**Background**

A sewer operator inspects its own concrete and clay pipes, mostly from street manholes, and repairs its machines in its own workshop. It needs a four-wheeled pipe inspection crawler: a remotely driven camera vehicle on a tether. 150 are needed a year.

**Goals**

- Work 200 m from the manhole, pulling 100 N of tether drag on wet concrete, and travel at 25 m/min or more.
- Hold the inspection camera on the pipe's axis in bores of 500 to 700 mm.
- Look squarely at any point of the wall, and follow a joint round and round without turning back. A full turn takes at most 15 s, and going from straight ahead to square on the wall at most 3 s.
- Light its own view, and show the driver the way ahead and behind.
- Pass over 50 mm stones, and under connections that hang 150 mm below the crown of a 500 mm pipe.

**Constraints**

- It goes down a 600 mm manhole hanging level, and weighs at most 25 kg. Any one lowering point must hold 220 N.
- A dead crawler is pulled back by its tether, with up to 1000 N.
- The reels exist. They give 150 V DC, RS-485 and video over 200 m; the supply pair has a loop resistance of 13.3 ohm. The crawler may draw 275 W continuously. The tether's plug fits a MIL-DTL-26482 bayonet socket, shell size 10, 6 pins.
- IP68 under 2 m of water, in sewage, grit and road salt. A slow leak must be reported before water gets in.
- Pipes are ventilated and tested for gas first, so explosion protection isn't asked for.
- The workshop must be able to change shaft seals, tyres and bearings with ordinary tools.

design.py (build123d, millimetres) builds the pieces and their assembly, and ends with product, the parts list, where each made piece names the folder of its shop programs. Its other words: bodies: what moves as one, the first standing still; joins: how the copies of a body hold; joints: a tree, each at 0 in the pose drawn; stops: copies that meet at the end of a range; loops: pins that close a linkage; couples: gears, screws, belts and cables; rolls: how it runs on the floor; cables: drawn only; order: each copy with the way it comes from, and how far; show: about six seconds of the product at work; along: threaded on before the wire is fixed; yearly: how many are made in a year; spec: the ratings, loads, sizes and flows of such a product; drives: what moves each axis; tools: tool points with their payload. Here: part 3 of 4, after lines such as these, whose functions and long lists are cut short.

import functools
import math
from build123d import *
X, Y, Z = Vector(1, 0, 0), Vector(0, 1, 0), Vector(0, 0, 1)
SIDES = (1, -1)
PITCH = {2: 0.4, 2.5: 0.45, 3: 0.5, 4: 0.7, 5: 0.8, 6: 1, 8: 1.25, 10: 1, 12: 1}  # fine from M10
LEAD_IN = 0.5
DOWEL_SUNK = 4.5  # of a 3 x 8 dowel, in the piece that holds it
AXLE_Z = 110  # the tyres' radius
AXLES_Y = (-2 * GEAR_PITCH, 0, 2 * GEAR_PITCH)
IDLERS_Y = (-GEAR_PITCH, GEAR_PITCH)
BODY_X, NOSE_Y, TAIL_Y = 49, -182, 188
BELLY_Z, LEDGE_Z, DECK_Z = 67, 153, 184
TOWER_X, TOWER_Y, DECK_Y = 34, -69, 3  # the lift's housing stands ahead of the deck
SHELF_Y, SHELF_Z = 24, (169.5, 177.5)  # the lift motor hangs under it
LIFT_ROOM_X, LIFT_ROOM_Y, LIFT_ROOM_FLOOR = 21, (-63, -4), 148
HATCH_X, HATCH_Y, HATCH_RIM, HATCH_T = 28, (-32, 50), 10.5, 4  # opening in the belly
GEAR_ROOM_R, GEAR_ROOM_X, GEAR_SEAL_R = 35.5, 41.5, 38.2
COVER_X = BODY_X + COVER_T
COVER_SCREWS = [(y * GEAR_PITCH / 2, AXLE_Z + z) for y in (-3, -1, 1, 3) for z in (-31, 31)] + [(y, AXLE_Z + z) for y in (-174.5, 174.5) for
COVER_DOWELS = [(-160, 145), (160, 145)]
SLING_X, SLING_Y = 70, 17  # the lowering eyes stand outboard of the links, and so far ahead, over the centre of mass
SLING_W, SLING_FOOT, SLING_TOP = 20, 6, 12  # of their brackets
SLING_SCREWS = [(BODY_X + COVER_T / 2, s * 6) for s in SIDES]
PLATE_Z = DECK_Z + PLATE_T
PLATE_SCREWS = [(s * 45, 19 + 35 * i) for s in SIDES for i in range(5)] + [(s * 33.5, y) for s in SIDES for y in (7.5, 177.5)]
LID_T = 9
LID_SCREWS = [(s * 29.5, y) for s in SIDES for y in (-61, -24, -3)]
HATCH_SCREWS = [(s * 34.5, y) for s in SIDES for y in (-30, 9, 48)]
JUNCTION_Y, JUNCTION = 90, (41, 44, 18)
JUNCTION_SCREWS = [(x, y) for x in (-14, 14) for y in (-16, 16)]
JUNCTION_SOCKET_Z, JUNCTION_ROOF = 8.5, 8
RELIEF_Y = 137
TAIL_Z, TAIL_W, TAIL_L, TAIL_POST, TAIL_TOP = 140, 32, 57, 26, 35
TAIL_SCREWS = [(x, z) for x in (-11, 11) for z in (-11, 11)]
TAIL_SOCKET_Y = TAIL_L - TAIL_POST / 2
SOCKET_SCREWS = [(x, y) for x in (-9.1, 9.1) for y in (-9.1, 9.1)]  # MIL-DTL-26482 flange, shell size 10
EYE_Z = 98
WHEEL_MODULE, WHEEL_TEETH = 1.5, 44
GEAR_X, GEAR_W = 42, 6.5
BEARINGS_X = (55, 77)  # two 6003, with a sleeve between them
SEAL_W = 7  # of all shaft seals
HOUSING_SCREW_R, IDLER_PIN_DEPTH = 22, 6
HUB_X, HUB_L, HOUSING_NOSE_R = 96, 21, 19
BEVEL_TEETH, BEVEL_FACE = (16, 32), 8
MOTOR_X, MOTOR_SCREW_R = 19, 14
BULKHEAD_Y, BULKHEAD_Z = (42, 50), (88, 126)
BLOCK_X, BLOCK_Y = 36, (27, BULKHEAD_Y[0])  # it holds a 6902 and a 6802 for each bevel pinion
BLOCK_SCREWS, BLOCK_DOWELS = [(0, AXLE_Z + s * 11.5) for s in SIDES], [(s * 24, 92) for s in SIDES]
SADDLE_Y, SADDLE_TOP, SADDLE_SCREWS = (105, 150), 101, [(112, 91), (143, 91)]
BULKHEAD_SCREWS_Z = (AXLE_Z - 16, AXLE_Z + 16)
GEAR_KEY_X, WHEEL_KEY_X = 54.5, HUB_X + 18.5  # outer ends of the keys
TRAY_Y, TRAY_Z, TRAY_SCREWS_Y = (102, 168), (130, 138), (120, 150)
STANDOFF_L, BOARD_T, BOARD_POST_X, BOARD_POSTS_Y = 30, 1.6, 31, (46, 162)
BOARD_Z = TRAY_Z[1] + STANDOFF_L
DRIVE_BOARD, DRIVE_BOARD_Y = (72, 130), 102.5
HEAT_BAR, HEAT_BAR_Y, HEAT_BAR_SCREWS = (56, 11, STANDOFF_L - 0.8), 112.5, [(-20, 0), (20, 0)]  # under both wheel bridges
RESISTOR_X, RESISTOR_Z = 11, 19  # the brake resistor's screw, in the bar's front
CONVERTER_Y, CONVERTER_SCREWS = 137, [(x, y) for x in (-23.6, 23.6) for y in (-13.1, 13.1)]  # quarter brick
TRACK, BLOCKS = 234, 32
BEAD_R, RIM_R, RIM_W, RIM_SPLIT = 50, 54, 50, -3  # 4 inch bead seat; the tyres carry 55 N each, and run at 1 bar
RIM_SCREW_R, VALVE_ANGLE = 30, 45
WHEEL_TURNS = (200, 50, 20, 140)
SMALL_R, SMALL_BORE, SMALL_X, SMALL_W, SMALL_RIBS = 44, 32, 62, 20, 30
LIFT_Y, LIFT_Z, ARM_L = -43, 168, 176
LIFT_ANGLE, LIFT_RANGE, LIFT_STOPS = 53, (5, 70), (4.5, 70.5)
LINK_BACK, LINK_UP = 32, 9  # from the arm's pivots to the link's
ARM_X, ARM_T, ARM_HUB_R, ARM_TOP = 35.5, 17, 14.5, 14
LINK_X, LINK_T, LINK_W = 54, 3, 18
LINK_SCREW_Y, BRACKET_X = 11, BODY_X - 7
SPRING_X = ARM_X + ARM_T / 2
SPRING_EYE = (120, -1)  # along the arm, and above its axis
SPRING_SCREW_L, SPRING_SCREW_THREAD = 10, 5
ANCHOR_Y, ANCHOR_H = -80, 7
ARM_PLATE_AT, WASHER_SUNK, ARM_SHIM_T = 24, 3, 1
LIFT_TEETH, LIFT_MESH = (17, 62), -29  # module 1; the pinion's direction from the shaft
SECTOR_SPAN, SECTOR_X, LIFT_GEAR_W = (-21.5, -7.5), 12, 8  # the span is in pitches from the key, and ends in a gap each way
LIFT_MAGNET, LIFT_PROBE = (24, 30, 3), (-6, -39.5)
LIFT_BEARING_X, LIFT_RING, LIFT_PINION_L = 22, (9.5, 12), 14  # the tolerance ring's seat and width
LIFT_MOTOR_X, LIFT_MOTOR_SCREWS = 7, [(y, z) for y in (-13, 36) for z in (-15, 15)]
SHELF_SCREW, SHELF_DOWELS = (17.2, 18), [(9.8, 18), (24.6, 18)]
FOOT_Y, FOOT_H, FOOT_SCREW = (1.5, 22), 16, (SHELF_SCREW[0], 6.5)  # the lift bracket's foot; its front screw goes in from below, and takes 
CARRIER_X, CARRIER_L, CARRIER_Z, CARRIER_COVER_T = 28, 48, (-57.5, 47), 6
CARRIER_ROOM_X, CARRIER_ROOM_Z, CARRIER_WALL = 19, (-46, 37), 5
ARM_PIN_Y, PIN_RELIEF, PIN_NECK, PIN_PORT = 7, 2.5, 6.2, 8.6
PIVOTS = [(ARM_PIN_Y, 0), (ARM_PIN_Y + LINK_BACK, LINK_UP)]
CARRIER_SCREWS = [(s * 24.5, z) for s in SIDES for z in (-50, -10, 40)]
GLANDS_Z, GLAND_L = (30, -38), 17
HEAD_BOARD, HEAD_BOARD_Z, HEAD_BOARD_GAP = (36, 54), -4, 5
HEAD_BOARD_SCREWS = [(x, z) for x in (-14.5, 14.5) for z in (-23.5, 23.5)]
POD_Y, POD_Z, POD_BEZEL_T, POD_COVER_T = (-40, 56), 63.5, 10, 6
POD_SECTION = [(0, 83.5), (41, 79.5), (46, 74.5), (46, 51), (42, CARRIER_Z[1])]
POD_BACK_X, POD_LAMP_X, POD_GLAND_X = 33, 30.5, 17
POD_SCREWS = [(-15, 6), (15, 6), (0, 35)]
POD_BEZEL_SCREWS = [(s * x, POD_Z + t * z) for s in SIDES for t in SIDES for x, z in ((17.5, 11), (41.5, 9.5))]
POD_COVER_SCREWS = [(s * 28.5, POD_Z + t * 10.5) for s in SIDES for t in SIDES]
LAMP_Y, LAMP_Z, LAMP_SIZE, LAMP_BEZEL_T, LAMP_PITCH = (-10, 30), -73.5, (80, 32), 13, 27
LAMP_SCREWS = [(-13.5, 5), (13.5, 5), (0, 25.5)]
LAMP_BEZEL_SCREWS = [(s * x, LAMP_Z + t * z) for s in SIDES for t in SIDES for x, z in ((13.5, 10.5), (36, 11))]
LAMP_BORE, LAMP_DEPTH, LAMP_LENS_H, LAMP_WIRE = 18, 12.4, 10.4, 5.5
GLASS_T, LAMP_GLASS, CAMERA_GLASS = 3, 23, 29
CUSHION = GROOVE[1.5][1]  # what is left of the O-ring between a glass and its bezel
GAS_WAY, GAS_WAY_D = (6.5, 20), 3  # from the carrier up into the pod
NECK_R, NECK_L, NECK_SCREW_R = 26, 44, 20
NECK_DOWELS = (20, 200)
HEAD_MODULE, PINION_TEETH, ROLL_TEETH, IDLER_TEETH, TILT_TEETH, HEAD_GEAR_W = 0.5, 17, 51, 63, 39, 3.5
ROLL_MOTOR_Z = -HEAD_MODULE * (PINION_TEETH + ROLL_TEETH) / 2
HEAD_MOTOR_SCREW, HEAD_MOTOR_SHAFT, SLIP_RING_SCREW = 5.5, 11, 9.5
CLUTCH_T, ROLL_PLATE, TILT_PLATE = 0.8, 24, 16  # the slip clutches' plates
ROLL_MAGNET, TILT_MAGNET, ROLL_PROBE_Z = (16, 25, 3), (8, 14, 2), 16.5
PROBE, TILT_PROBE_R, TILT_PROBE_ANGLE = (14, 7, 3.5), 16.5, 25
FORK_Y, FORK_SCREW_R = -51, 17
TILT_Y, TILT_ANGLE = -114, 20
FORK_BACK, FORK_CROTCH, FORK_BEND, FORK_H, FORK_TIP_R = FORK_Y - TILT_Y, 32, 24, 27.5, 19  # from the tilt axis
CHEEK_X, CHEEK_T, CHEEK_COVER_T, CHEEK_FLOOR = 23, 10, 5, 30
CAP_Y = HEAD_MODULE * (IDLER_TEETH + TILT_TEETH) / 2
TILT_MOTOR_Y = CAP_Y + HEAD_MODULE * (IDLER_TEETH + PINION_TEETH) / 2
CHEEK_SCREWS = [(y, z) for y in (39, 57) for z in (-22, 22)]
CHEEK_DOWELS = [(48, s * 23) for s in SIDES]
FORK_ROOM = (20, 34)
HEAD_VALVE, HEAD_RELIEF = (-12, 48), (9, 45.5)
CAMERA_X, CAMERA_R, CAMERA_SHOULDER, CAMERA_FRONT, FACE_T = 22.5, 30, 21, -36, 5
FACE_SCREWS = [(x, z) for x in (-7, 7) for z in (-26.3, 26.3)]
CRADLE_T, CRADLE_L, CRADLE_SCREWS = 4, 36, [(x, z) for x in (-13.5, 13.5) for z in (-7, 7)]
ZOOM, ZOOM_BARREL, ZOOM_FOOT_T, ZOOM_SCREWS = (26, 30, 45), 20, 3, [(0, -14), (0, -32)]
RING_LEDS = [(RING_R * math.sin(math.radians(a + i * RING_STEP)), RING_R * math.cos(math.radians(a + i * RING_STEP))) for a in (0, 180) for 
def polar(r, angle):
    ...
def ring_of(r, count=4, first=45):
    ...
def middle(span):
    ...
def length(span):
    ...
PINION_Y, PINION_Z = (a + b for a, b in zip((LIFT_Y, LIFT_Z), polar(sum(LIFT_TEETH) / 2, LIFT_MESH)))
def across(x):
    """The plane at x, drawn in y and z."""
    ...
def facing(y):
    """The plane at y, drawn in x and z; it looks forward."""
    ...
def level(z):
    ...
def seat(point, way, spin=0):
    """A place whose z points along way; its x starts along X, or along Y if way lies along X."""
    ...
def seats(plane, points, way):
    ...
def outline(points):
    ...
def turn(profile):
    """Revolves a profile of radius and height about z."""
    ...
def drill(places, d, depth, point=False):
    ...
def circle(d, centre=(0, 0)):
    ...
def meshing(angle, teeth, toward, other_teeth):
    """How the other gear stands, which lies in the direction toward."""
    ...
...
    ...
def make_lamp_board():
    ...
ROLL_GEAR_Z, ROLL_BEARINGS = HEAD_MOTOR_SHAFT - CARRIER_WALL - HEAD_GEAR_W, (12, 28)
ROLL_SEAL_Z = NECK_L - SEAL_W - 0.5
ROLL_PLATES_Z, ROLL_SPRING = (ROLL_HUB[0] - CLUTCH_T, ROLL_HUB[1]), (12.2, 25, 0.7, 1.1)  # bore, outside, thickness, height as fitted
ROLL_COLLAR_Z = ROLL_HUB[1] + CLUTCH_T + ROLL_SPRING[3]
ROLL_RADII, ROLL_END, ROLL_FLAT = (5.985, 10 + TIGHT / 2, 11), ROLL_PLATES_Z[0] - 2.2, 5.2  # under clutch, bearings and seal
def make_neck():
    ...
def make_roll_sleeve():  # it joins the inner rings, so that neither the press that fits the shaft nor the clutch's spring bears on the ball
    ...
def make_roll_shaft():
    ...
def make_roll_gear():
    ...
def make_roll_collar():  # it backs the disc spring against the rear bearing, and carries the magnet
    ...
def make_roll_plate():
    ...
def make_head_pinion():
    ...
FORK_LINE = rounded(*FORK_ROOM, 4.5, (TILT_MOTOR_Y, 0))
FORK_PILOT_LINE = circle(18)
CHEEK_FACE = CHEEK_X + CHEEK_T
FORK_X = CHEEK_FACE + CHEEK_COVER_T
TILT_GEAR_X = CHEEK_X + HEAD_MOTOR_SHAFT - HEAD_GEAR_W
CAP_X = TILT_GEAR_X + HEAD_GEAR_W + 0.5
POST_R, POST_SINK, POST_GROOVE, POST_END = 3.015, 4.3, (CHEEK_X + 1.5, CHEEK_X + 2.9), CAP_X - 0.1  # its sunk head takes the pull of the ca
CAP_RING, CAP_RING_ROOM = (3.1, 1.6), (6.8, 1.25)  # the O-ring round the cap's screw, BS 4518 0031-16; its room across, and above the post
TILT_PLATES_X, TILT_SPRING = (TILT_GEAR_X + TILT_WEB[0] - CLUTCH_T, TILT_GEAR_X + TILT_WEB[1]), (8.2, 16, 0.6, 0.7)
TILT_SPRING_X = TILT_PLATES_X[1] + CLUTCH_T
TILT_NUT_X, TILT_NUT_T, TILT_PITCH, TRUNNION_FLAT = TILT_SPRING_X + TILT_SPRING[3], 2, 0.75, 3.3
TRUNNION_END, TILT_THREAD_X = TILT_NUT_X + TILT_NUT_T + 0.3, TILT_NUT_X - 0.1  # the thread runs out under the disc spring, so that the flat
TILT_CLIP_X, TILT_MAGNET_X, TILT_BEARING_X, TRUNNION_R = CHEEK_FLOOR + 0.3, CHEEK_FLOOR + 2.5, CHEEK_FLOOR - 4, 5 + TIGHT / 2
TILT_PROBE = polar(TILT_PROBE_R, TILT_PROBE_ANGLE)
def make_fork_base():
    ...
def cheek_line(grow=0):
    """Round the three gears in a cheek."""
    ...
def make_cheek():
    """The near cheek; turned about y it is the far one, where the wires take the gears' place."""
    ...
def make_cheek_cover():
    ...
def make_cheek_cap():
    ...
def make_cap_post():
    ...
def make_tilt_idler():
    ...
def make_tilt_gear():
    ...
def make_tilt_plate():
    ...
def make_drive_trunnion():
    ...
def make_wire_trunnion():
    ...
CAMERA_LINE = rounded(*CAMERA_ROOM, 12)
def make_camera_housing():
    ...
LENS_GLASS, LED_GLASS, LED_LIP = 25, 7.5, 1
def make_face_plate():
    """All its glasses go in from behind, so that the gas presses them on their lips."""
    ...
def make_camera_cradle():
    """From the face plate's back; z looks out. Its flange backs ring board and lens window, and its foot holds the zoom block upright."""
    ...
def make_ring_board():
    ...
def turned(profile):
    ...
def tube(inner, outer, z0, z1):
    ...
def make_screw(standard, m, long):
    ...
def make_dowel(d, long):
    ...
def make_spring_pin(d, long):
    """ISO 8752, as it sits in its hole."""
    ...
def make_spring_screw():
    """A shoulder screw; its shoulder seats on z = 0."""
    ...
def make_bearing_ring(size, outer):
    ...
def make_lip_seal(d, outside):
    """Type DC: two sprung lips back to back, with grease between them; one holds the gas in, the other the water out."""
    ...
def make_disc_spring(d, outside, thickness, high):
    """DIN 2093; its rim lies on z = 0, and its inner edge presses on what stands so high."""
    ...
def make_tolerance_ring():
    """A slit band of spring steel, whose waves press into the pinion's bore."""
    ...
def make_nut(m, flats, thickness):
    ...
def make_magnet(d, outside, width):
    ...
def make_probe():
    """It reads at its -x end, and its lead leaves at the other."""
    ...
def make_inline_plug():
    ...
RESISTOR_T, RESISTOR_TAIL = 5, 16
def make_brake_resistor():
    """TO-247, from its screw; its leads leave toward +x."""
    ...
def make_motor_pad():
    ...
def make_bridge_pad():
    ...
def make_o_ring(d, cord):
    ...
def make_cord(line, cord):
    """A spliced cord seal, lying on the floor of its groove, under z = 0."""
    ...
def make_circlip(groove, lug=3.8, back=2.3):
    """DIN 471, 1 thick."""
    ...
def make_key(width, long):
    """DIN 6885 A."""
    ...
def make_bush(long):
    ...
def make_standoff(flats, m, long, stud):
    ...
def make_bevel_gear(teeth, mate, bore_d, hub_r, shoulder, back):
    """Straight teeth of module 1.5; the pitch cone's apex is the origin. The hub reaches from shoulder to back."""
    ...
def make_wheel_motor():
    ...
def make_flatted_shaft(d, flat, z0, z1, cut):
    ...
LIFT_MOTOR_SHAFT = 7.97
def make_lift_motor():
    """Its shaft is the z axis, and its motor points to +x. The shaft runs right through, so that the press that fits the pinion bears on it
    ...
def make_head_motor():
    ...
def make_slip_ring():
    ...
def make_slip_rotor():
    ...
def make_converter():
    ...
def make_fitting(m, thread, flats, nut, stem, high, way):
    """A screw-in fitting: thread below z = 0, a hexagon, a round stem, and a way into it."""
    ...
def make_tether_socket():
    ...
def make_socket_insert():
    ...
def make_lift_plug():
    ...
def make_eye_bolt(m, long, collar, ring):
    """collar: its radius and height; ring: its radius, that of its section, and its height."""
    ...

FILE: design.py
SPRING_TUBE_END, SPRING_ROD_L = 74, 54


def spring_eye(reach):
    with BuildSketch(across(-2)) as eye:
        Circle(4)
        with Locations((0, reach / 2)):
            Rectangle(6, abs(reach))
        Circle(2.05 if reach > 0 else 1.55, mode=Mode.SUBTRACT)
    extrude(eye.sketch, amount=4)


def make_spring_head():
    with BuildPart() as head:
        spring_eye(17)
        turn([(0, 17), (6, 17, 1.5), (6, 38), (0, 38)])
    return head.part


def make_spring_tube():
    return turned([(0, 38), (6, 38), (6, SPRING_TUBE_END, 1), (2.05, SPRING_TUBE_END), (2.05, 38.5), (0, 38.5)])


def make_spring_rod():
    with BuildPart() as rod:
        spring_eye(-7)
        turn([(0, -7), (2, -7), (2, -SPRING_ROD_L), (0, -SPRING_ROD_L)])
    return rod.part


CARCASS = [(BEAD_R, 22), (55, 22), (60, 27), (69, 32), (80, 34), (88, 33), (96.5, 27.5), (103.5, 18.5), (106.5, 7)]
LINING = [(101, 6), (98.5, 16), (93, 23.5), (86, 28), (79, 29), (70, 27), (62, 22), (56, 15), (BEAD_R, 13)]
TREAD_ROWS = [(109.6, 0, 0, 12.4, 0), (107.9, 13.8, 14, 10.6, 0.5), (102.2, 24.6, 38, 10, 0), (93, 31.8, 60, 7.5, 0.5)]  # radius, offset, lean, width, stagger
WALL_RINGS, SHOULDER_RIB = [(62, 28.2), (75, 33.2)], [(78.5, 32), (78.5, 34.7), (83, 35), (87, 34.2), (87, 32)]


def make_tyre():
    with BuildPart() as tyre:
        with BuildSketch(Plane.XZ):
            with BuildLine():
                for s in SIDES:
                    wall = [(r, s * z) for r, z in CARCASS]
                    Polyline((LINING[0][0], 0), *[(r, s * z) for r, z in LINING], *wall[:2])
                    Spline(*wall[1:5])
                    Polyline(*wall[4:], (wall[-1][0], 0))
            make_face()
            with Locations(*[(r, s * z) for r, z in WALL_RINGS for s in SIDES]):
                RegularPolygon(1.3, 4)
        revolve(axis=Axis.Z)
        blocks = []
        for r, z, lean, width, stagger in TREAD_ROWS:
            half = math.pi * r / BLOCKS - 1.2
            top = outline([(-half, -0.36 * width), (0, -0.54 * width), (half, -0.36 * width), (half, 0.36 * width), (0, 0.54 * width), (-half, 0.36 * width)])
            for s in SIDES if z else (1,):
                out, up = polar(1, s * lean)
                face, inward = Plane((r, 0, s * z), x_dir=Y, z_dir=(out, 0, up)), -Vector(out, 0, up)
                block = Solid.extrude(face * top, inward * 4.5)
                if lean < 30:  # a sipe in the blocks of the three middle rows
                    block -= Solid.extrude(face * Face.make_rect(1.4 * half, 0.8), inward * 1.2)
                blocks += [Rot(0, 0, 360 * (i + stagger) / BLOCKS) * block for i in range(BLOCKS)]
        for s in SIDES:
            rib = Solid.extrude(facing(-0.8) * outline([(r, s * z) for r, z in SHOULDER_RIB]), Y * 1.6)
            blocks += [Rot(0, 0, 180 * (i + 0.5) / BLOCKS) * rib for i in range(2 * BLOCKS)]
        add(blocks)
    return tyre.part


def make_inner_tube():
    with BuildPart() as inner:
        with BuildSketch(Plane.XZ):
            section = outline(LINING + [(r, -z) for r, z in reversed(LINING)])
            add(section)
            add(offset(section, -1, kind=Kind.INTERSECTION, mode=Mode.PRIVATE), mode=Mode.SUBTRACT)
        revolve(axis=Axis.Z)
        low = RIM_SPLIT - 4.5
        with Locations(seat((RIM_SCREW_R, 0, low), X)):  # bent valve
            Cylinder(3, BEAD_R + 0.6 - RIM_SCREW_R, align=(Align.CENTER, Align.CENTER, Align.MIN))
        with Locations((RIM_SCREW_R, 0, low - 3.5)):
            Cylinder(3.8, 24, align=(Align.CENTER, Align.CENTER, Align.MIN))
        with Locations((RIM_SCREW_R, 0, low + 20)):  # its cap
            Cylinder(4.3, 9, align=(Align.CENTER, Align.CENTER, Align.MIN))
    return inner.part


def make_zoom_block():
    """From the face plate's back; z looks out."""
    front = -BOARD_T - CRADLE_T
    with BuildPart() as block:
        with BuildSketch(level(front)):
            RectangleRounded(*ZOOM[:2], 3)
        extrude(amount=-ZOOM[2])
        turn([(0, front), (ZOOM_BARREL / 2 - 0.025, front), (ZOOM_BARREL / 2 - 0.025, -0.3, LEAD_IN), (9, -0.3), (8, -1.8), (0, -1.1)])
        drill(seats(facing(ZOOM[1] / 2), ZOOM_SCREWS, Y), 2, 4)
    return block.part


def make_lamp_lens():
    deep = LAMP_LENS_H
    return turned([(7.6, 0), (8.8, 0), (8.8, deep), (3, deep), (3, deep - 1), (0, deep - 1), (0, 4), (3, 4), (7.6, deep - 2)])


# ---------------------------------------------------------------- where things stand
def spot(place, point=(0, 0, 0)):
    return tuple(round(v, 3) for v in (place * Pos(*point)).position)


def way_of(place, way=Z):
    return tuple(round(v, 4) for v in (place * Pos(way)).position - place.position)


HALVES = (Location(), Rot(0, 0, 180))  # the far gear train is the near one, turned about z
SLINGS = [Pos(0, -SLING_Y, LEDGE_Z) * half for half in HALVES]
AXLES = [half * seat((0, y, AXLE_Z), X) for half in HALVES for y in AXLES_Y]
IDLERS = [half * seat((0, y, AXLE_Z), X, 180 / WHEEL_TEETH) for half in HALVES for y in IDLERS_Y]
CORNERS, MIDDLES = (0, 2, 3, 5), (1, 4)
TOOTH = 360 / WHEEL_TEETH
for i, turn_by in zip(CORNERS, WHEEL_TURNS):
    AXLES[i] *= Rot(0, 0, round(turn_by / TOOTH) * TOOTH)
HOUSINGS = [half * seat((0, y, AXLE_Z), X) for half in HALVES for y in AXLES_Y]
WHEELS = [AXLES[i] * Pos(0, 0, TRACK / 2) for i in CORNERS]
WHEEL_MOTORS = [Plane((s * MOTOR_X, BULKHEAD_Y[1], AXLE_Z), x_dir=Z, z_dir=-Y).location for s in SIDES]
BEVEL_PINIONS = [Plane((s * MOTOR_X, 0, AXLE_Z), x_dir=Z, z_dir=Y).location for s in SIDES]
JUNCTION_AT = Pos(0, JUNCTION_Y, PLATE_Z)
TAIL_AT = Pos(0, TAIL_Y, TAIL_Z)
SOCKET_AT = TAIL_AT * Pos(0, TAIL_SOCKET_Y, TAIL_TOP)
PLUG_AT = JUNCTION_AT * seat((0, -JUNCTION[1] / 2, JUNCTION_SOCKET_Z), -Y)
CONVERTER_AT = Pos(0, CONVERTER_Y, TRAY_Z[1])
HEAT_BAR_AT = Pos(0, HEAT_BAR_Y, TRAY_Z[1])
RESISTOR_AT = HEAT_BAR_AT * seat((RESISTOR_X, -HEAT_BAR[1] / 2, RESISTOR_Z), -Y)

ARMS = Pos(0, LIFT_Y, LIFT_Z) * Rot(-LIFT_ANGLE, 0, 0)
SHAFT = seat((0, LIFT_Y, LIFT_Z), X, KEY_ANGLE)
LIFT_MOTOR = seat((LIFT_MOTOR_X, PINION_Y, PINION_Z), X)
LIFT_ROTOR = LIFT_MOTOR * Rot(0, 0, meshing(KEY_ANGLE, LIFT_TEETH[1], LIFT_MESH, LIFT_TEETH[0]))
LIFT_PINION_AT = LIFT_ROTOR * Pos(0, 0, SECTOR_X - LIFT_MOTOR_X)
_, TOP_Y, TOP_Z = spot(ARMS, (0, -ARM_L, 0))
CARRIER = Pos(0, TOP_Y - ARM_PIN_Y, TOP_Z)
LINK_LOW, LINK_TOP = (LIFT_Y + LINK_BACK, LIFT_Z + LINK_UP), (TOP_Y + LINK_BACK, TOP_Z + LINK_UP)
LINK_MIDDLE = tuple(map(middle, zip(LINK_LOW, LINK_TOP)))
ARM_PIVOTS = [seat((0, TOP_Y, TOP_Z), X * s) for s in SIDES]
LINK_TOPS = [seat((0, *LINK_TOP), X * s) for s in SIDES]
LINK_LOWS = [seat((0, *LINK_LOW), X * s) for s in SIDES]
SHAFT_ENDS = [seat((0, LIFT_Y, LIFT_Z), X * s) for s in SIDES]
SPRING_TOPS = [Vector(spot(ARMS, (s * SPRING_X, -SPRING_EYE[0], SPRING_EYE[1]))) for s in SIDES]
SPRING_FEET = [Vector(s * SPRING_X, ANCHOR_Y, LEDGE_Z + ANCHOR_H) for s in SIDES]
SPRING_WAY = (SPRING_FEET[0] - SPRING_TOPS[0]).normalized()
SPRING_HEADS, SPRING_RODS = ([Plane(p, x_dir=X, z_dir=SPRING_WAY).location for p in ends] for ends in (SPRING_TOPS, SPRING_FEET))
ARM_PLATES = [ARMS * Pos(s * SPRING_X, -ARM_PLATE_AT, ARM_TOP) for s in SIDES]

ROLL = CARRIER * seat((0, 0, 0), -Y)
ROLL_MOTOR = ROLL * Pos(0, ROLL_MOTOR_Z, -CARRIER_WALL)
ROLL_ROTOR = ROLL_MOTOR * Rot(0, 0, meshing(0, ROLL_TEETH, -90, PINION_TEETH))
HEAD_BOARD_AT = CARRIER * seat((0, CARRIER_L - HEAD_BOARD_GAP, HEAD_BOARD_Z), -Y)
FORK = CARRIER * Pos(0, TILT_Y, 0)
CHEEKS = (FORK, FORK * Rot(0, 180, 0))
CAMERA = FORK * Rot(-TILT_ANGLE, 0, 0)
TILT = FORK * seat((0, 0, 0), X)
IDLER_TURN = meshing(0, TILT_TEETH, 0, IDLER_TEETH)
CAPS = [cheek * seat((0, CAP_Y, 0), X) for cheek in CHEEKS]
TILT_MOTOR = FORK * seat((CHEEK_X, TILT_MOTOR_Y, 0), X, 90)
TILT_ROTOR = FORK * seat((CHEEK_X, TILT_MOTOR_Y, 0), X, meshing(IDLER_TURN, IDLER_TEETH, 0, PINION_TEETH))
TRUNNIONS = [cheek * seat((0, 0, 0), X) for cheek in CHEEKS]
PROBES = [Pos(*LIFT_PROBE, LIFT_ROOM_FLOOR) * Rot(0, 0, 90), CHEEKS[1] * seat((CHEEK_FLOOR, *TILT_PROBE), X, TILT_PROBE_ANGLE)]
PLUGS = [FORK * Pos(-13, TILT_MOTOR_Y, -FORK_ROOM[1] / 2), *[FORK * seat((-CHEEK_FLOOR, y, z), -X) for y, z in ((29, 9), (33, -8.5))]]  # of tilt motor, camera and tilt probe
FACE_BACK = CAMERA * seat((0, CAMERA_FRONT, 0), -Y)
LAMPS = [CARRIER * seat((x, y, z), -Y, 0 if wire_side(x) > 0 else 180) for y, lamps in ((POD_Y[0], POD_LAMPS), (LAMP_Y[0], LOW_LAMPS)) for x, z in lamps]
POD_WINDOW = CARRIER * seat((0, POD_Y[0], POD_Z), -Y)
POD_BACK, CARRIER_BACK = POD_Y[1] + POD_COVER_T, CARRIER_L + CARRIER_COVER_T
REAR_CAMERA = CARRIER * seat((-POD_GLAND_X, POD_BACK, POD_Z), Y)
REAR_LAMP = CARRIER * seat((0, POD_BACK, POD_Z), Y)
GLANDS = [CARRIER * seat(p, Y) for p in (*[(0, CARRIER_BACK, z) for z in GLANDS_Z], (POD_GLAND_X, POD_BACK, POD_Z))]

def on(base, plane, points, way):
    return [base * place for place in seats(plane, points, way)]


def up(places, z, over=False):
    """Further along each place's own z; over turns it to look back."""
    return [place * Pos(0, 0, z) * Rot(180 * over, 0, 0) for place in places]


HERE = Location()
CAP_SCREW, SUNK_SCREW, BUTTON_SCREW, SET_SCREW = "ISO4762", "ISO10642", "ISO7380", "ISO4026"
# Every screw, pivot and fitting goes in with medium thread locker, which no join names
SCREWS = {  # standard, thread, length, places
    "Gear cover screw": (CAP_SCREW, 4, 10, [p for half in HALVES for p in on(half, across(COVER_X - 4.2), COVER_SCREWS, X)]),
    "Eye bracket screw": (CAP_SCREW, 4, 12, [p for sling in SLINGS for p in on(sling, level(SLING_FOOT), SLING_SCREWS, Z)]),
    "Housing screw": (SUNK_SCREW, 4, 16, [p for housing in HOUSINGS for p in on(housing, level(BODY_X), ring_of(HOUSING_SCREW_R), -Z)]),
    "Bulkhead screw": (SUNK_SCREW, 4, 10, [p for s in SIDES for p in on(HERE, across(s * GEAR_ROOM_X), [(middle(BULKHEAD_Y), z) for z in BULKHEAD_SCREWS_Z], X * s)]),
    "Tray screw": (SUNK_SCREW, 3, 10, [p for s in SIDES for p in on(HERE, across(s * GEAR_ROOM_X), [(y, middle(TRAY_Z)) for y in TRAY_SCREWS_Y], X * s)]),
    "Wheel motor screw": (SUNK_SCREW, 3, 14, [p for motor in WHEEL_MOTORS for p in on(motor, level(length(BULKHEAD_Y)), ring_of(MOTOR_SCREW_R), Z)]),
    "Block screw": (CAP_SCREW, 4, 20, on(HERE, facing(BLOCK_Y[0] + 3), BLOCK_SCREWS, -Y)),
    "Saddle screw": (SUNK_SCREW, 3, 10, [p for s in SIDES for p in on(HERE, across(s * GEAR_ROOM_X), SADDLE_SCREWS, X * s)]),
    "Heat bar screw": (SUNK_SCREW, 3, 16, on(HEAT_BAR_AT, level(-length(TRAY_Z)), HEAT_BAR_SCREWS, -Z)),
    "Resistor screw": (CAP_SCREW, 3, 12, up([RESISTOR_AT], RESISTOR_T)),
    "Lift motor screw": (SUNK_SCREW, 4, 8, on(LIFT_MOTOR, level(4), LIFT_MOTOR_SCREWS, Z)),
    "Shelf screw": (CAP_SCREW, 5, 16, on(HERE, level(SHELF_Z[1]), [SHELF_SCREW], Z)),
    "Foot screw": (CAP_SCREW, 5, 25, on(HERE, level(SHELF_Z[0] - FOOT_H), [FOOT_SCREW], -Z)),
    "Probe screw": (SUNK_SCREW, 2, 8, up(PROBES, PROBE[2])),
    "Sector set screw": (SET_SCREW, 4, 5, [SHAFT * seat((0, LIFT_RADII[3] + 5, SECTOR_SCREW_X), Y)]),
    "Converter screw": (CAP_SCREW, 3, 20, on(CONVERTER_AT, level(12.7), CONVERTER_SCREWS, Z)),
    "Board screw": (CAP_SCREW, 3, 6, on(Pos(0, DRIVE_BOARD_Y, 0), level(BOARD_Z + BOARD_T), DRIVE_BOARD_HOLES, Z)),
    "Top plate screw": (CAP_SCREW, 3, 12, on(HERE, level(PLATE_Z - 6), PLATE_SCREWS, Z)),
    "Lift cover screw": (CAP_SCREW, 3, 12, on(HERE, level(DECK_Z + LID_T - 3), LID_SCREWS, Z)),
    "Belly screw": (SUNK_SCREW, 3, 10, on(HERE, level(BELLY_Z), HATCH_SCREWS, -Z)),
    "Junction screw": (CAP_SCREW, 3, 20, on(JUNCTION_AT, level(JUNCTION[2] - 4), JUNCTION_SCREWS, Z)),
    "Tail screw": (CAP_SCREW, 4, 60, on(TAIL_AT, facing(TAIL_L - 6), TAIL_SCREWS, Y)),
    "Socket screw": (CAP_SCREW, 3, 8, on(SOCKET_AT, level(1.8), SOCKET_SCREWS, Z)),
    "Rim screw": (CAP_SCREW, 6, 20, [p for wheel in WHEELS for p in on(wheel, level(RIM_SPLIT + 5), ring_of(RIM_SCREW_R, first=0), Z)]),
    "Wheel screw": (CAP_SCREW, 8, 16, up(AXLES, HUB_X + HUB_L + 2)),
    "Shaft screw": (SUNK_SCREW, 5, 12, up(SHAFT_ENDS, WASHER_X + 3.5)),
    "Arm plate screw": (BUTTON_SCREW, 4, 8, [plate * Pos(0, 4, ARM_PLATE_T) for plate in ARM_PLATES]),
    "Bracket screw": (BUTTON_SCREW, 5, 10, [seat((s * LINK_SHOULDER, LINK_SCREW_Y, LINK_LOW[1]), X * s) for s in SIDES]),
    "Pivot screw": (BUTTON_SCREW, 4, 8, up(ARM_PIVOTS, ARM_PIN_END + 1) + up(LINK_TOPS + LINK_LOWS, LINK_PIN_END + 1)),
    "Neck screw": (CAP_SCREW, 3, 12, on(CARRIER, facing(CARRIER_WALL), ring_of(NECK_SCREW_R), Y)),
    "Roll motor screw": (SUNK_SCREW, 2, 8, on(ROLL_MOTOR, level(CARRIER_WALL), ring_of(HEAD_MOTOR_SCREW, 2, 0), Z)),
    "Slip ring screw": (CAP_SCREW, 2, 6, on(CARRIER, facing(CARRIER_WALL + 1.5), ring_of(SLIP_RING_SCREW, 2, 0), Y)),
    "Head board screw": (CAP_SCREW, 2, 10, on(HEAD_BOARD_AT, level(BOARD_T), HEAD_BOARD_SCREWS, Z)),
    "Carrier cover screw": (CAP_SCREW, 3, 12, on(CARRIER, facing(CARRIER_BACK), CARRIER_SCREWS, Y)),
    "Pod screw": (CAP_SCREW, 3, 35, on(CARRIER, level(POD_SECTION[0][1] - 7.5), POD_SCREWS, Z)),
    "Pod bezel screw": (CAP_SCREW, 2, 12, on(CARRIER, facing(POD_Y[0] - POD_BEZEL_T + 2.2), POD_BEZEL_SCREWS, -Y)),
    "Pod cover screw": (CAP_SCREW, 3, 12, on(CARRIER, facing(POD_BACK), POD_COVER_SCREWS, Y)),
    "Lamp screw": (CAP_SCREW, 3, 35, on(CARRIER, level(CARRIER_Z[0] - LAMP_SIZE[1] + 3.5), LAMP_SCREWS, -Z)),
    "Lamp bezel screw": (CAP_SCREW, 2, 16, on(CARRIER, facing(LAMP_Y[0] - LAMP_BEZEL_T + 2.2), LAMP_BEZEL_SCREWS, -Y)),
    "Fork screw": (SUNK_SCREW, 3, 10, on(ROLL, level(NECK_L + 1), ring_of(FORK_SCREW_R), -Z)),
    "Tilt motor screw": (SUNK_SCREW, 2, 10, on(TILT_MOTOR, level(CHEEK_FLOOR - CHEEK_X), ring_of(HEAD_MOTOR_SCREW, 2, 0), Z)),
    "Cheek screw": (CAP_SCREW, 2.5, 16, [p for cheek in CHEEKS for p in on(cheek, across(FORK_X - 3), CHEEK_SCREWS, X)]),
    "Cap screw": (SUNK_SCREW, 3, 10, up(CAPS, FORK_X + 1.5)),
    "Face screw": (SUNK_SCREW, 2, 10, on(CAMERA, facing(CAMERA_FRONT - FACE_T), FACE_SCREWS, -Y)),
    "Cradle screw": (SUNK_SCREW, 2, 8, on(FACE_BACK, level(-BOARD_T - CRADLE_T), CRADLE_SCREWS, -Z)),
    "Zoom screw": (SUNK_SCREW, 2, 6, on(FACE_BACK, facing(ZOOM[1] / 2 + ZOOM_FOOT_T), ZOOM_SCREWS, Y)),
}
CORDS = {  # line, cord, places of the faces that hold the groove
    "Gear cover seal": (gear_seal_line, 1.5, [half * across(BODY_X).location for half in HALVES]),
    "Housing seal": (HOUSING_LINE, 1.5, up(HOUSINGS, COVER_X)),
    "Top plate seal": (HOLD_LINE, 1.5, [Pos(0, 0, DECK_Z)]),
    "Lift cover seal": (LIFT_ROOM_LINE, 1.5, [Pos(0, 0, DECK_Z)]),
    "Belly seal": (HATCH_LINE, 1.5, [Pos(0, 0, BELLY_Z + HATCH_T)]),
    "Junction seal": (JUNCTION_LINE, 1.5, up([JUNCTION_AT], 0, True)),
    "Tail seal": (TAIL_LINE, 1, [TAIL_AT * facing(0).location]),
    "Socket seal": (SOCKET_LINE, 1, [SOCKET_AT]),
    "Carrier seal": (CARRIER_LINE, 1, [CARRIER * facing(CARRIER_L).location * Rot(0, 180, 0)]),
    "Neck seal": (NECK_LINE, 1, [ROLL]),
    "Lamp housing seal": (LAMP_SLOT_LINE, 1, [CARRIER * Pos(0, 0, CARRIER_Z[0])]),
    "Pod cover seal": (POD_LINE, 1, [CARRIER * facing(POD_Y[1]).location * Rot(0, 180, 0)]),
    "Gas way seal": (GAS_WAY_LINE, 1, [CARRIER * seat((*GAS_WAY, CARRIER_Z[1]), -Z)]),
    "Lamp glass seal": (circle(LAMP_BORE), 1, LAMPS),
    "Pod glass seal": (circle(POD_CAMERA_BORE), 1, [POD_WINDOW]),
    "Fork pilot seal": (FORK_PILOT_LINE, 1, [FORK * seat((0, FORK_BACK, 0), Y)]),
    "Fork seal": (FORK_LINE, 1, [cheek * across(CHEEK_X).location for cheek in CHEEKS]),
    "Cheek seal": (cheek_line, 1, [cheek * across(CHEEK_FACE).location for cheek in CHEEKS]),
    "Face seal": (CAMERA_LINE, 1, [FACE_BACK]),
}
BEARINGS = {  # name, bore, outside, width, places
    "Axle bearing": ("BEARING 6003", (17, 35, 10), [axle_at * Pos(0, 0, x) for axle_at in AXLES for x in BEARINGS_X]),
    "Pinion bearing": ("BEARING 6902", (15, 28, 7), up(BEVEL_PINIONS, BLOCK_Y[0])),
    "Pinion tail bearing": ("BEARING 6802", (15, 24, 5), up(BEVEL_PINIONS, BLOCK_Y[1] - 5)),
    "Idler bearing": ("BEARING 6800", (10, 19, 5), up(IDLERS, IDLER_BEARING_X)),
    "Lift bearing": ("BEARING 6802", (15, 24, 5), up(SHAFT_ENDS, LIFT_BEARING_X)),
    "Roll bearing": ("BEARING 6804", (20, 32, 7), [ROLL * Pos(0, 0, z) for z in ROLL_BEARINGS]),
    "Tilt bearing": ("ball bearing 6700, 10 x 15 x 4", (10, 15, 4), up(TRUNNIONS, TILT_BEARING_X)),
}


def copies(shape, places):
    return [place * shape for place in places]


def screws(name):
    return copies(make_screw(*SCREWS[name][:3]), SCREWS[name][3])


def cords(name):
    return copies(make_cord(*CORDS[name][:2]), CORDS[name][2])


def rings(name, outer):
    return copies(make_bearing_ring(BEARINGS[name][1], outer), BEARINGS[name][2])


def keys(places, shaft_d, width, long, *ends):
    return copies(make_key(width, long), [place * Pos(shaft_d / 2 - width / 2 - 0.5, 0, end - long / 2) * Rot(0, 90, 0) for place in places for end in ends])


def pick(places, which):
    return [places[i] for i in which]


if __name__ == "__main__":
    assembly = Compound(children=[
        HERE * make_body(),  # Body-1
        *copies(make_gear_cover(), HALVES),  # Gear cover
        HERE * make_top_plate(),  # Top plate-1
        HERE * make_lift_cover(),  # Lift cover-1
        HERE * make_belly_cover(),  # Belly cover-1
        JUNCTION_AT * make_junction_block(),  # Junction block-1
        TAIL_AT * make_tail_block(),  # Tail block-1
        HERE * make_bulkhead(),  # Bulkhead-1
        HERE * make_pinion_block(),  # Pinion block-1
        *copies(make_dowel(3, 8), on(HERE, facing(BULKHEAD_Y[0] + DOWEL_SUNK), BLOCK_DOWELS, -Y)),  # Block dowel
        HERE * make_motor_saddle(),  # Motor saddle-1
        *copies(make_motor_pad(), [Pos(s * MOTOR_X, 0, AXLE_Z) for s in SIDES]),  # Motor pad
        HERE * make_board_tray(),  # Board tray-1
        HEAT_BAR_AT * make_heat_bar(),  # Heat bar-1
        HEAT_BAR_AT * Pos(0, 0, HEAT_BAR[2]) * make_bridge_pad(),  # Bridge pad-1
        RESISTOR_AT * make_brake_resistor(),  # Brake resistor-1
        Pos(0, DRIVE_BOARD_Y, BOARD_Z) * make_drive_board(),  # Drive board-1
        CONVERTER_AT * make_converter(),  # Converter-1
        *copies(make_standoff(5.5, 3, STANDOFF_L, 6), [Pos(s * BOARD_POST_X, y, TRAY_Z[1]) for y in BOARD_POSTS_Y for s in SIDES]),  # Standoff
        SOCKET_AT * make_tether_socket(),  # Tether socket-1
        SOCKET_AT * Pos(0, 0, 7) * make_socket_insert(),  # Socket insert-1
        seat((0, TAIL_Y, EYE_Z), Y) * make_eye_bolt(8, 9, (10, 6), (14, 4, 18)),  # Tow eye-1
        PLUG_AT * make_lift_plug(),  # Lift cable plug-1
        JUNCTION_AT * Pos(0, 0, JUNCTION[2]) * make_fitting(8, JUNCTION_ROOF, 11, 3, 9.5, 18, (6, 4)),  # Body fill valve-1
        Pos(0, RELIEF_Y, PLATE_Z) * make_fitting(10, 10, 16, 7, 14.5, 11, (4, 3)),  # Body relief valve-1
        *copies(make_eye_bracket(), SLINGS),  # Eye bracket
        *copies(make_eye_bolt(5, 8, (4, 2), (5, 1.5, 7.5)), [sling * Pos(SLING_X, 0, SLING_TOP) for sling in SLINGS]),  # Lowering eye
        *copies(make_dowel(4, 10), [p for half in HALVES for p in on(half, across(BODY_X - 6), COVER_DOWELS, X)]),  # Cover dowel
        *copies(make_axle_housing(), HOUSINGS),  # Axle housing
        *copies(make_lip_seal(2 * LAND_R, 32), up(HOUSINGS, SEAL_X, True)),  # Axle seal
        *rings("Axle bearing", False),  # Axle bearing inner
        *rings("Axle bearing", True),  # Axle bearing outer
        *copies(make_axle_sleeve(), AXLES),  # Axle sleeve
        *copies(make_corner_axle(), pick(AXLES, CORNERS)),  # Corner axle
        *copies(make_middle_axle(), pick(AXLES, MIDDLES)),  # Middle axle
        *keys(pick(AXLES, CORNERS), 17, 5, 10, GEAR_KEY_X),  # Gear key
        *keys(pick(AXLES, MIDDLES), 17, 5, 25, GEAR_KEY_X),  # Bevel key
        *keys(AXLES, 17, 5, 16, WHEEL_KEY_X),  # Wheel key
        *copies(make_axle_gear(), AXLES),  # Axle gear
        *copies(make_circlip(16.2), [place * Pos(0, 0, (BEVEL_CLIP_X if i in MIDDLES else GEAR_CLIP_X) - 1) for i, place in enumerate(AXLES)]),  # Axle circlip
        *copies(make_idler_pin(), IDLERS),  # Idler pin
        *copies(make_idler_gear(), IDLERS),  # Idler gear
        *rings("Idler bearing", False),  # Idler bearing inner
        *rings("Idler bearing", True),  # Idler bearing outer
        *copies(make_bevel_gear(*BEVEL_TEETH[::-1], 17, 14, 17, GEAR_X - MOTOR_X), up(pick(AXLES, MIDDLES), MOTOR_X)),  # Bevel wheel
        *copies(make_bevel_gear(*BEVEL_TEETH, 8, 7.506, *BLOCK_Y), BEVEL_PINIONS),  # Bevel pinion
        *rings("Pinion bearing", False),  # Pinion bearing inner
        *rings("Pinion bearing", True),  # Pinion bearing outer
        *rings("Pinion tail bearing", False),  # Pinion tail bearing inner
        *rings("Pinion tail bearing", True),  # Pinion tail bearing outer
        *copies(make_wheel_motor(), WHEEL_MOTORS),  # Wheel motor
        *copies(make_flatted_shaft(7.97, 2.98, -7.9, 25, 20), WHEEL_MOTORS),  # Wheel motor shaft
        *copies(make_inner_rim(), WHEELS),  # Inner rim
        *copies(make_outer_rim(), WHEELS),  # Outer rim
        *copies(make_tyre(), [seat(wheel.position, X) for wheel in WHEELS]),  # Tyre
        *copies(make_inner_tube(), [wheel * Rot(0, 0, VALVE_ANGLE) for wheel in WHEELS]),  # Inner tube
        *copies(make_small_hub(), pick(AXLES, MIDDLES)),  # Small hub
        *copies(make_small_tyre(), up(pick(AXLES, MIDDLES), SMALL_X)),  # Small tyre
        *copies(tube(8.4, 24, 0, 2), up(AXLES, HUB_X + HUB_L)),  # Wheel washer
        HERE * make_lift_bracket(),  # Lift bracket-1
        *copies(make_dowel(3, 12), on(HERE, level(SHELF_Z[1]), SHELF_DOWELS, -Z)),  # Shelf dowel
        LIFT_MOTOR * make_lift_motor(),  # Lift motor-1
        LIFT_PINION_AT * turned([(0, -38), (LIFT_MOTOR_SHAFT / 2, -38), (LIFT_MOTOR_SHAFT / 2, LIFT_PINION_L, LEAD_IN), (0, LIFT_PINION_L)]),  # Lift motor shaft-1
        LIFT_PINION_AT * make_lift_pinion(),  # Lift pinion-1
        LIFT_PINION_AT * Pos(0, 0, LIFT_PINION_L - LIFT_RING[1] - 0.5) * make_tolerance_ring(),  # Tolerance ring-1
        SHAFT * make_lift_shaft(),  # Lift shaft-1
        SHAFT * make_lift_sector(),  # Lift sector-1
        SHAFT * Pos(0, 0, LIFT_MAGNET_X) * make_magnet(*LIFT_MAGNET),  # Lift magnet-1
        *copies(make_probe(), PROBES),  # Angle probe
        *keys([SHAFT], 17, 5, 16, SECTOR_KEY_X),  # Sector key
        *keys([SHAFT], 12, 4, ARM_KEY_L, ARM_KEY_X, ARM_KEY_L - ARM_KEY_X),  # Arm key
        *rings("Lift bearing", False),  # Lift bearing inner
        *rings("Lift bearing", True),  # Lift bearing outer
        *copies(make_lip_seal(2 * LIFT_RADII[1], 24), up(SHAFT_ENDS, TOWER_X, True)),  # Lift seal
        *copies(tube(12.1, 18, -ARM_SHIM_T, 0), up(SHAFT_ENDS, ARM_X)),  # Arm shim
        ARMS * make_near_arm(),  # Near arm-1
        ARMS * make_far_arm(),  # Far arm-1
        *copies(make_arm_plate(), ARM_PLATES),  # Arm plate
        *copies(make_shaft_washer(), up(SHAFT_ENDS, WASHER_X)),  # Shaft washer
        *copies(make_bush(10), up(ARM_PIVOTS, ARM_X, True)),  # Arm bush
        *copies(make_link(), [seat((x, *LINK_MIDDLE), X, -LIFT_ANGLE) for x in (LINK_X, -LINK_X - LINK_T)]),  # Link
        *copies(make_bush(4), up(LINK_TOPS + LINK_LOWS, LINK_X, True)),  # Link bush
        *copies(make_link_bracket(), [Pos(0, *LINK_LOW) * Rot(0, a, 0) for a in (0, 180)]),  # Link bracket
        *copies(make_link_stud(), LINK_LOWS),  # Link stud
        *copies(make_link_pin(), LINK_TOPS),  # Link pin
        *copies(make_arm_pin(), ARM_PIVOTS),  # Arm pin
        *copies(make_o_ring(6, 1.5), up(ARM_PIVOTS + LINK_TOPS, CARRIER_X - PIN_RELIEF / 2)),  # Pin seal
        *copies(tube(4.3, 12, 0, 1), up(ARM_PIVOTS, ARM_PIN_END) + up(LINK_TOPS + LINK_LOWS, LINK_PIN_END)),  # Pivot washer
        *copies(make_spring_anchor(), [Pos(s * SPRING_X, ANCHOR_Y, LEDGE_Z) for s in SIDES]),  # Spring anchor
        *copies(make_spring_pin(3, 10), [seat(foot - X * 5, X) for foot in SPRING_FEET]),  # Anchor pin
        *copies(make_spring_screw(), [seat(top + X * s * (SPRING_SCREW_THREAD - ARM_T / 2), X * s) for s, top in zip(SIDES, SPRING_TOPS)]),  # Spring screw
        *copies(make_spring_head(), SPRING_HEADS),  # Gas spring head
        *copies(make_spring_tube(), SPRING_HEADS),  # Gas spring tube
        *copies(make_spring_rod(), SPRING_RODS),  # Gas spring rod
        CARRIER * make_carrier(),  # Carrier-1
        CARRIER * make_carrier_cover(),  # Carrier cover-1
        HEAD_BOARD_AT * make_head_board(),  # Head board-1
        *copies(tube(2.2, 4, -HEAD_BOARD_GAP, 0), on(HEAD_BOARD_AT, level(0), HEAD_BOARD_SCREWS, Z)),  # Board spacer
        *copies(make_fitting(10, 6, 13, 10, 11.5, GLAND_L, (5.2, GLAND_L + 6)), GLANDS),  # Cable gland
        CARRIER * make_pod(),  # Pod-1
        CARRIER * make_pod_bezel(),  # Pod bezel-1
        CARRIER * make_pod_cover(),  # Pod cover-1
        POD_WINDOW * turned([(0, -28), (10.95, -28, 1), (10.95, -3), (7, -3), (7, -0.5), (4, -0.5), (0, -1.5)]),  # Front camera-1
        POD_WINDOW * tube(0, CAMERA_GLASS, 0, GLASS_T),  # Pod glass-1
        POD_WINDOW * Pos(0, 0, GLASS_T + CUSHION / 2) * make_o_ring(CAMERA_GLASS - 3, 1.5),  # Pod cushion-1
        REAR_CAMERA * make_fitting(12, 14, 15, 4, 13, 6, (8, 0.5)),  # Rear camera-1
        REAR_CAMERA * Pos(0, 0, -POD_COVER_T - 3) * make_nut(12, 14, 3),  # Rear camera nut-1
        REAR_LAMP * make_fitting(10, 6, 12, 3, 11, 5, (7, 0.5)),  # Rear lamp-1
        CARRIER * make_lamp_housing(),  # Lamp housing-1
        CARRIER * make_lamp_bezel(),  # Lamp bezel-1
        *copies(make_lamp_board(), up(LAMPS, -LAMP_DEPTH)),  # Lamp board
        *copies(make_lamp_lens(), up(LAMPS, BOARD_T - LAMP_DEPTH)),  # Lamp lens
        *copies(tube(0, LAMP_GLASS, 0, GLASS_T), LAMPS),  # Lamp glass
        *copies(make_o_ring(LAMP_GLASS - 3, 1.5), up(LAMPS, GLASS_T + CUSHION / 2)),  # Lamp cushion
        ROLL * make_neck(),  # Neck-1
        *copies(make_dowel(3, 8), on(ROLL, level(-2.5), [polar(NECK_SCREW_R, a) for a in NECK_DOWELS], Z)),  # Neck dowel
        *rings("Roll bearing", False),  # Roll bearing inner
        *rings("Roll bearing", True),  # Roll bearing outer
        ROLL * make_roll_sleeve(),  # Roll sleeve-1
        *copies(make_lip_seal(2 * ROLL_RADII[2], 32), up([ROLL], ROLL_SEAL_Z + SEAL_W, True)),  # Roll seal
        ROLL * make_roll_shaft(),  # Roll shaft-1
        ROLL * make_roll_gear(),  # Roll gear-1
        *copies(make_roll_plate(), [ROLL * Pos(0, 0, z) for z in ROLL_PLATES_Z]),  # Roll plate
        ROLL * Pos(0, 0, ROLL_PLATES_Z[1] + CLUTCH_T) * make_disc_spring(*ROLL_SPRING),  # Roll disc spring-1
        ROLL * make_roll_collar(),  # Roll collar-1
        ROLL * Pos(0, 0, ROLL_COLLAR_Z) * make_magnet(*ROLL_MAGNET),  # Roll magnet-1
        ROLL * Pos(0, 0, ROLL_PLATES_Z[0] - 1) * make_circlip(11.5, 3.3, 1.7),  # Roll circlip-1
        CARRIER * seat((0, CARRIER_WALL, ROLL_PROBE_Z), Y) * make_fitting(5, 15, 7, 3, 4, 6, (1.5, 2)),  # Roll probe-1
        *copies(make_head_motor(), [ROLL_MOTOR, TILT_MOTOR]),  # Head motor
        *copies(make_flatted_shaft(3, 1, -3.9, HEAD_MOTOR_SHAFT, HEAD_GEAR_W), [ROLL_ROTOR, TILT_ROTOR]),  # Head motor shaft
        *copies(make_head_pinion(), up([ROLL_ROTOR, TILT_ROTOR], HEAD_MOTOR_SHAFT - HEAD_GEAR_W)),  # Head pinion
        *copies(tube(3.02, 6.02, 0, 4), [ROLL_MOTOR * Pos(0, 0, 1.6), TILT_MOTOR * Pos(0, 0, 3)]),  # Motor bush

        ROLL * Pos(0, 0, -CARRIER_WALL) * make_slip_ring(),  # Slip ring-1
        ROLL * Pos(0, 0, -CARRIER_WALL) * make_slip_rotor(),  # Slip ring rotor-1
        FORK * make_fork_base(),  # Fork base-1
        FORK * Pos(*HEAD_VALVE, FORK_H) * make_fitting(6, 7, 9, 3, 6.5, 14, (4, 3)),  # Head fill valve-1
        FORK * Pos(*HEAD_RELIEF, FORK_H) * make_fitting(8, 8, 14, 5, 13, 8, (3.5, 2)),  # Head relief valve-1
        *copies(make_cheek(), CHEEKS),  # Cheek
        *copies(make_dowel(3, 8), [p for cheek in CHEEKS for p in on(cheek, across(CHEEK_X - DOWEL_SUNK), CHEEK_DOWELS, X)]),  # Cheek dowel
        *copies(make_cheek_cover(), CHEEKS),  # Cheek cover
        *copies(make_cheek_cap(), CAPS),  # Cheek cap
        *copies(make_o_ring(26.5, 1), up(CAPS, CAP_X + 1.95)),  # Cap seal
        *copies(make_cap_post(), CAPS),  # Cap post
        *copies(make_o_ring(4.5, 1), up(CAPS, middle(POST_GROOVE))),  # Post seal
        *copies(make_o_ring(*CAP_RING), up(CAPS, POST_END + CAP_RING_ROOM[1] - CAP_RING[1] / 2)),  # Cap screw seal
        CHEEKS[1] * seat((0, TILT_MOTOR_Y, 0), X) * turned([(2.25, CHEEK_X), (3, CHEEK_X, 0.2), (3, CHEEK_FLOOR), (4.5, CHEEK_FLOOR), (4.5, CHEEK_FLOOR + 0.8), (2.25, CHEEK_FLOOR + 0.8, 0.4)]),  # Wire bush-1
        CAPS[0] * Rot(0, 0, IDLER_TURN) * Pos(0, 0, TILT_GEAR_X) * make_tilt_idler(),  # Tilt idler-1
        TILT * Pos(0, 0, TILT_GEAR_X) * make_tilt_gear(),  # Tilt gear-1
        *copies(make_tilt_plate(), [TILT * Pos(0, 0, x) for x in TILT_PLATES_X]),  # Tilt plate
        TILT * Pos(0, 0, TILT_SPRING_X) * make_disc_spring(*TILT_SPRING),  # Tilt disc spring-1
        TILT * Pos(0, 0, TILT_NUT_X) * make_nut(8, 11, TILT_NUT_T),  # Tilt nut-1
        TRUNNIONS[1] * tube(10.05, 11.5, CHEEK_FLOOR, TILT_CLIP_X),  # Tilt shim-1
        TRUNNIONS[1] * Pos(0, 0, TILT_CLIP_X) * make_circlip(9.6, 3.3, 1.8),  # Tilt circlip-1
        TRUNNIONS[1] * Pos(0, 0, TILT_MAGNET_X) * make_magnet(*TILT_MAGNET),  # Tilt magnet-1
        *copies(make_inline_plug(), PLUGS),  # Inline plug
        TRUNNIONS[0] * make_drive_trunnion(),  # Drive trunnion-1
        TRUNNIONS[1] * make_wire_trunnion(),  # Wire trunnion-1
        *rings("Tilt bearing", False),  # Tilt bearing inner
        *rings("Tilt bearing", True),  # Tilt bearing outer
        *copies(make_o_ring(10.7, 1.5), up(TRUNNIONS, TILT_BEARING_X - 1)),  # Trunnion seal
        CAMERA * make_camera_housing(),  # Camera housing-1
        CAMERA * make_face_plate(),  # Face plate-1
        FACE_BACK * Pos(0, 0, -BOARD_T) * make_ring_board(),  # Ring board-1
        FACE_BACK * make_camera_cradle(),  # Camera cradle-1
        FACE_BACK * make_zoom_block(),  # Zoom block-1
        FACE_BACK * tube(0, LENS_GLASS, 0, GLASS_T),  # Lens window-1
        FACE_BACK * Pos(0, 0, GLASS_T + CUSHION / 2) * make_o_ring(LENS_GLASS - 3, 1.5),  # Lens seal-1
        *copies(tube(0, LED_GLASS, -GLASS_T, 0), on(FACE_BACK, level(FACE_T - LED_LIP), RING_LEDS, Z)),  # LED window
        *screws("Gear cover screw"),  # Gear cover screw
        *screws("Eye bracket screw"),  # Eye bracket screw
        *screws("Housing screw"),  # Housing screw
        *screws("Bulkhead screw"),  # Bulkhead screw
        *screws("Tray screw"),  # Tray screw
        *screws("Wheel motor screw"),  # Wheel motor screw
        *screws("Block screw"),  # Block screw
        *screws("Saddle screw"),  # Saddle screw
        *screws("Heat bar screw"),  # Heat bar screw
        *screws("Resistor screw"),  # Resistor screw
        *screws("Lift motor screw"),  # Lift motor screw
        *screws("Shelf screw"),  # Shelf screw
        *screws("Foot screw"),  # Foot screw
        *screws("Probe screw"),  # Probe screw
        *screws("Sector set screw"),  # Sector set screw
        *screws("Converter screw"),  # Converter screw
        *screws("Board screw"),  # Board screw
        *screws("Top plate screw"),  # Top plate screw
        *screws("Lift cover screw"),  # Lift cover screw
        *screws("Belly screw"),  # Belly screw
        *screws("Junction screw"),  # Junction screw
        *screws("Tail screw"),  # Tail screw
        *screws("Socket screw"),  # Socket screw
        *screws("Rim screw"),  # Rim screw
        *screws("Wheel screw"),  # Wheel screw
        *screws("Shaft screw"),  # Shaft screw
        *screws("Arm plate screw"),  # Arm plate screw
        *screws("Bracket screw"),  # Bracket screw
        *screws("Pivot screw"),  # Pivot screw
        *screws("Neck screw"),  # Neck screw
        *screws("Roll motor screw"),  # Roll motor screw
        *screws("Slip ring screw"),  # Slip ring screw
        *screws("Head board screw"),  # Head board screw
        *screws("Carrier cover screw"),  # Carrier cover screw
        *screws("Pod screw"),  # Pod screw
        *screws("Pod bezel screw"),  # Pod bezel screw
        *screws("Pod cover screw"),  # Pod cover screw
        *screws("Lamp screw"),  # Lamp screw
        *screws("Lamp bezel screw"),  # Lamp bezel screw
        *screws("Fork screw"),  # Fork screw
        *screws("Tilt motor screw"),  # Tilt motor screw
        *screws("Cheek screw"),  # Cheek screw
        *screws("Cap screw"),  # Cap screw
        *screws("Face screw"),  # Face screw
        *screws("Cradle screw"),  # Cradle screw
        *screws("Zoom screw"),  # Zoom screw
        *cords("Gear cover seal"),  # Gear cover seal
        *cords("Housing seal"),  # Housing seal
        *cords("Top plate seal"),  # Top plate seal
        *cords("Lift cover seal"),  # Lift cover seal
        *cords("Belly seal"),  # Belly seal
        *cords("Junction seal"),  # Junction seal
        *cords("Tail seal"),  # Tail seal
        *cords("Socket seal"),  # Socket seal
        *cords("Carrier seal"),  # Carrier seal
        *cords("Neck seal"),  # Neck seal
        *cords("Lamp housing seal"),  # Lamp housing seal
        *cords("Pod cover seal"),  # Pod cover seal
        *cords("Gas way seal"),  # Gas way seal
        *cords("Lamp glass seal"),  # Lamp glass seal
        *cords("Pod glass seal"),  # Pod glass seal
        *cords("Fork pilot seal"),  # Fork pilot seal
        *cords("Fork seal"),  # Fork seal
        *cords("Cheek seal"),  # Cheek seal
        *cords("Face seal"),  # Face seal
    ])


# ---------------------------------------------------------------- the product
def named(name, *numbers):
    """Copies by their numbers; screws and cords give all of theirs if there are none."""
    table = {**SCREWS, **CORDS}
    return [f"{name}-{n}" for n in numbers or range(1, len(table[name][-1]) + 1)]


def bearing(name, *numbers):
    return named(f"{name} inner", *numbers) + named(f"{name} outer", *numbers)


def put(names, way=None, travel=30, **more):
    return {"put": [names] if isinstance(names, str) else names, **({"from": tuple(way), "travel": travel} if way else {}), **more}


def group(name, *steps):
    return {"group": name, "steps": list(steps)}


def driven_in(name, *numbers):
    """The step that drives screws which point the same way."""
    _, _, long, places = SCREWS[name]
    return put(named(name, *numbers), way_of(places[numbers[0] - 1 if numbers else 0]), long + 2)


def laid_in(name, *numbers):
    return put(named(name, *numbers), way_of(CORDS[name][2][numbers[0] - 1 if numbers else 0]), 5)


def thread(male, m, start, end, pitch=None):
    return {"male": male, "d": m, "pitch": pitch or PITCH[m], "from": start, "to": end}


def made(material, finish, **more):
    return {"material": material, "finish": finish, **more}


def bought(what, material, finish, grams, *threads, **more):
    return {"bought": what, "material": material, "finish": finish, "grams": grams, **({"threads": list(threads)} if threads else {}), **more}


def fitting(what, m, long, grams, finish="stainless steel"):
    return bought(what, "stainless steel", finish, grams, thread(True, m, (0, 0, 0), (0, 0, -long)))


ALLOY, STAINLESS = "aluminium 6061-T6", "stainless steel 316"  # for sewage and road salt
SATIN, BRIGHT, STEEL = made(ALLOY, "aluminium"), made(ALLOY, "polished aluminium"), made(STAINLESS, "stainless steel")
GEAR_STEEL, BRASS, BOARD = made("alloy steel 42CrMo4", "steel"), made("brass C360", "brass"), made("FR4", "green plastic")
PIN_THREAD = [thread(True, 8, (0, 0, CARRIER_X - PIN_RELIEF), (0, 0, CARRIER_ROOM_X))]
MADE = {
    **dict.fromkeys(["Gear cover", "Lift cover", "Belly cover", "Junction block", "Tail block", "Bulkhead", "Board tray", "Axle housing", "Inner rim", "Outer rim", "Small hub", "Lift bracket", "Near arm", "Far arm",
                     "Link bracket", "Carrier cover", "Pod", "Pod cover", "Lamp housing", "Neck", "Fork base", "Cheek", "Cheek cover", "Camera housing", "Face plate",
                     "Pinion block", "Motor saddle", "Heat bar", "Axle sleeve", "Roll sleeve", "Camera cradle", "Eye bracket"], SATIN),
    **dict.fromkeys(["Pod bezel", "Lamp bezel"], BRIGHT),
    **dict.fromkeys(["Corner axle", "Middle axle", "Lift shaft", "Roll shaft"], made("stainless steel 420", "stainless steel")),  # hardened and ground for their seals
    **dict.fromkeys(["Link stud", "Link", "Arm plate", "Cap post", "Wire trunnion", "Roll plate", "Tilt plate"], STEEL),
    **dict.fromkeys(["Idler pin", "Head pinion"], made("stainless steel 303", "stainless steel")),
    **dict.fromkeys(["Axle gear", "Idler gear", "Lift pinion", "Lift sector"], GEAR_STEEL),
    **dict.fromkeys(["Shaft washer", "Roll gear", "Roll collar", "Tilt idler", "Tilt gear"], BRASS),
    **dict.fromkeys(["Drive board", "Head board", "Lamp board", "Ring board"], BOARD),
    **dict.fromkeys(["Arm pin", "Link pin"], {**STEEL, "threads": PIN_THREAD}),
    "Body": SATIN,
    "Carrier": {**SATIN, "threads": [thread(False, 8, (s * (CARRIER_X - PIN_RELIEF), y, z), (s * CARRIER_ROOM_X, y, z)) for s in SIDES for y, z in PIVOTS]},
    "Spring anchor": BRASS,
    "Drive trunnion": {**STEEL, "threads": [thread(True, 8, (0, 0, TILT_THREAD_X), (0, 0, TRUNNION_END), TILT_PITCH)]},
    "Top plate": made(ALLOY, "#26292e paint"),
    "Cheek cap": made(STAINLESS, "blackened steel"),
    "Small tyre": made("rubber NR", "black rubber"),
}
WHEEL_MOTOR = "planetary gear motor 36 mm, 24 V 90 W, 79:1, 92 rpm, 5 N m, with encoder"
LIFT_GEAR_MOTOR = "worm gear motor 24 V 10 rpm, 3.5 N m, 58 x 40, through shaft 8 mm, with encoder"
HEAD_MOTOR = "planetary gear motor 16 mm, 12 V 2.5 W, 15 rpm, 0.25 N m, with encoder"
AIR_TYRE = "pneumatic tyre 2.50-4 with inner tube, 220 x 70, block tread, 75 kg"
GAS_SPRING = "gas spring with eyes 4/12, stroke 40, length 123, 50 N, stainless"
SLIP_RING = "capsule slip ring 12.5 mm, 12 ways, 2 A"
TETHER_SOCKET = "sealed bayonet socket MIL-DTL-26482, shell size 10, 6 pins, 600 V 7.5 A"
BOUGHT = {
    "Converter": bought("isolated DC-DC converter quarter brick, 66 to 160 V in, 24 V 300 W out, with baseplate, input filter, capacitor and surge clamp", "aluminium and resin", "black plastic", 95),
    "Brake resistor": bought("power resistor TO-247, 10 ohm, 100 W on its heat sink, with lead and plug", "ceramic and resin", "black plastic", 6),
    "Motor pad": bought("self-adhesive heat-conducting gap pad 0.6 thick, 3 W/mK, cut to 45 x 37", "silicone", "light blue plastic", 3),
    "Bridge pad": bought("self-adhesive heat-conducting gap pad 1 thick, 3 W/mK, cut to 56 x 11", "silicone", "light blue plastic", 1.8),
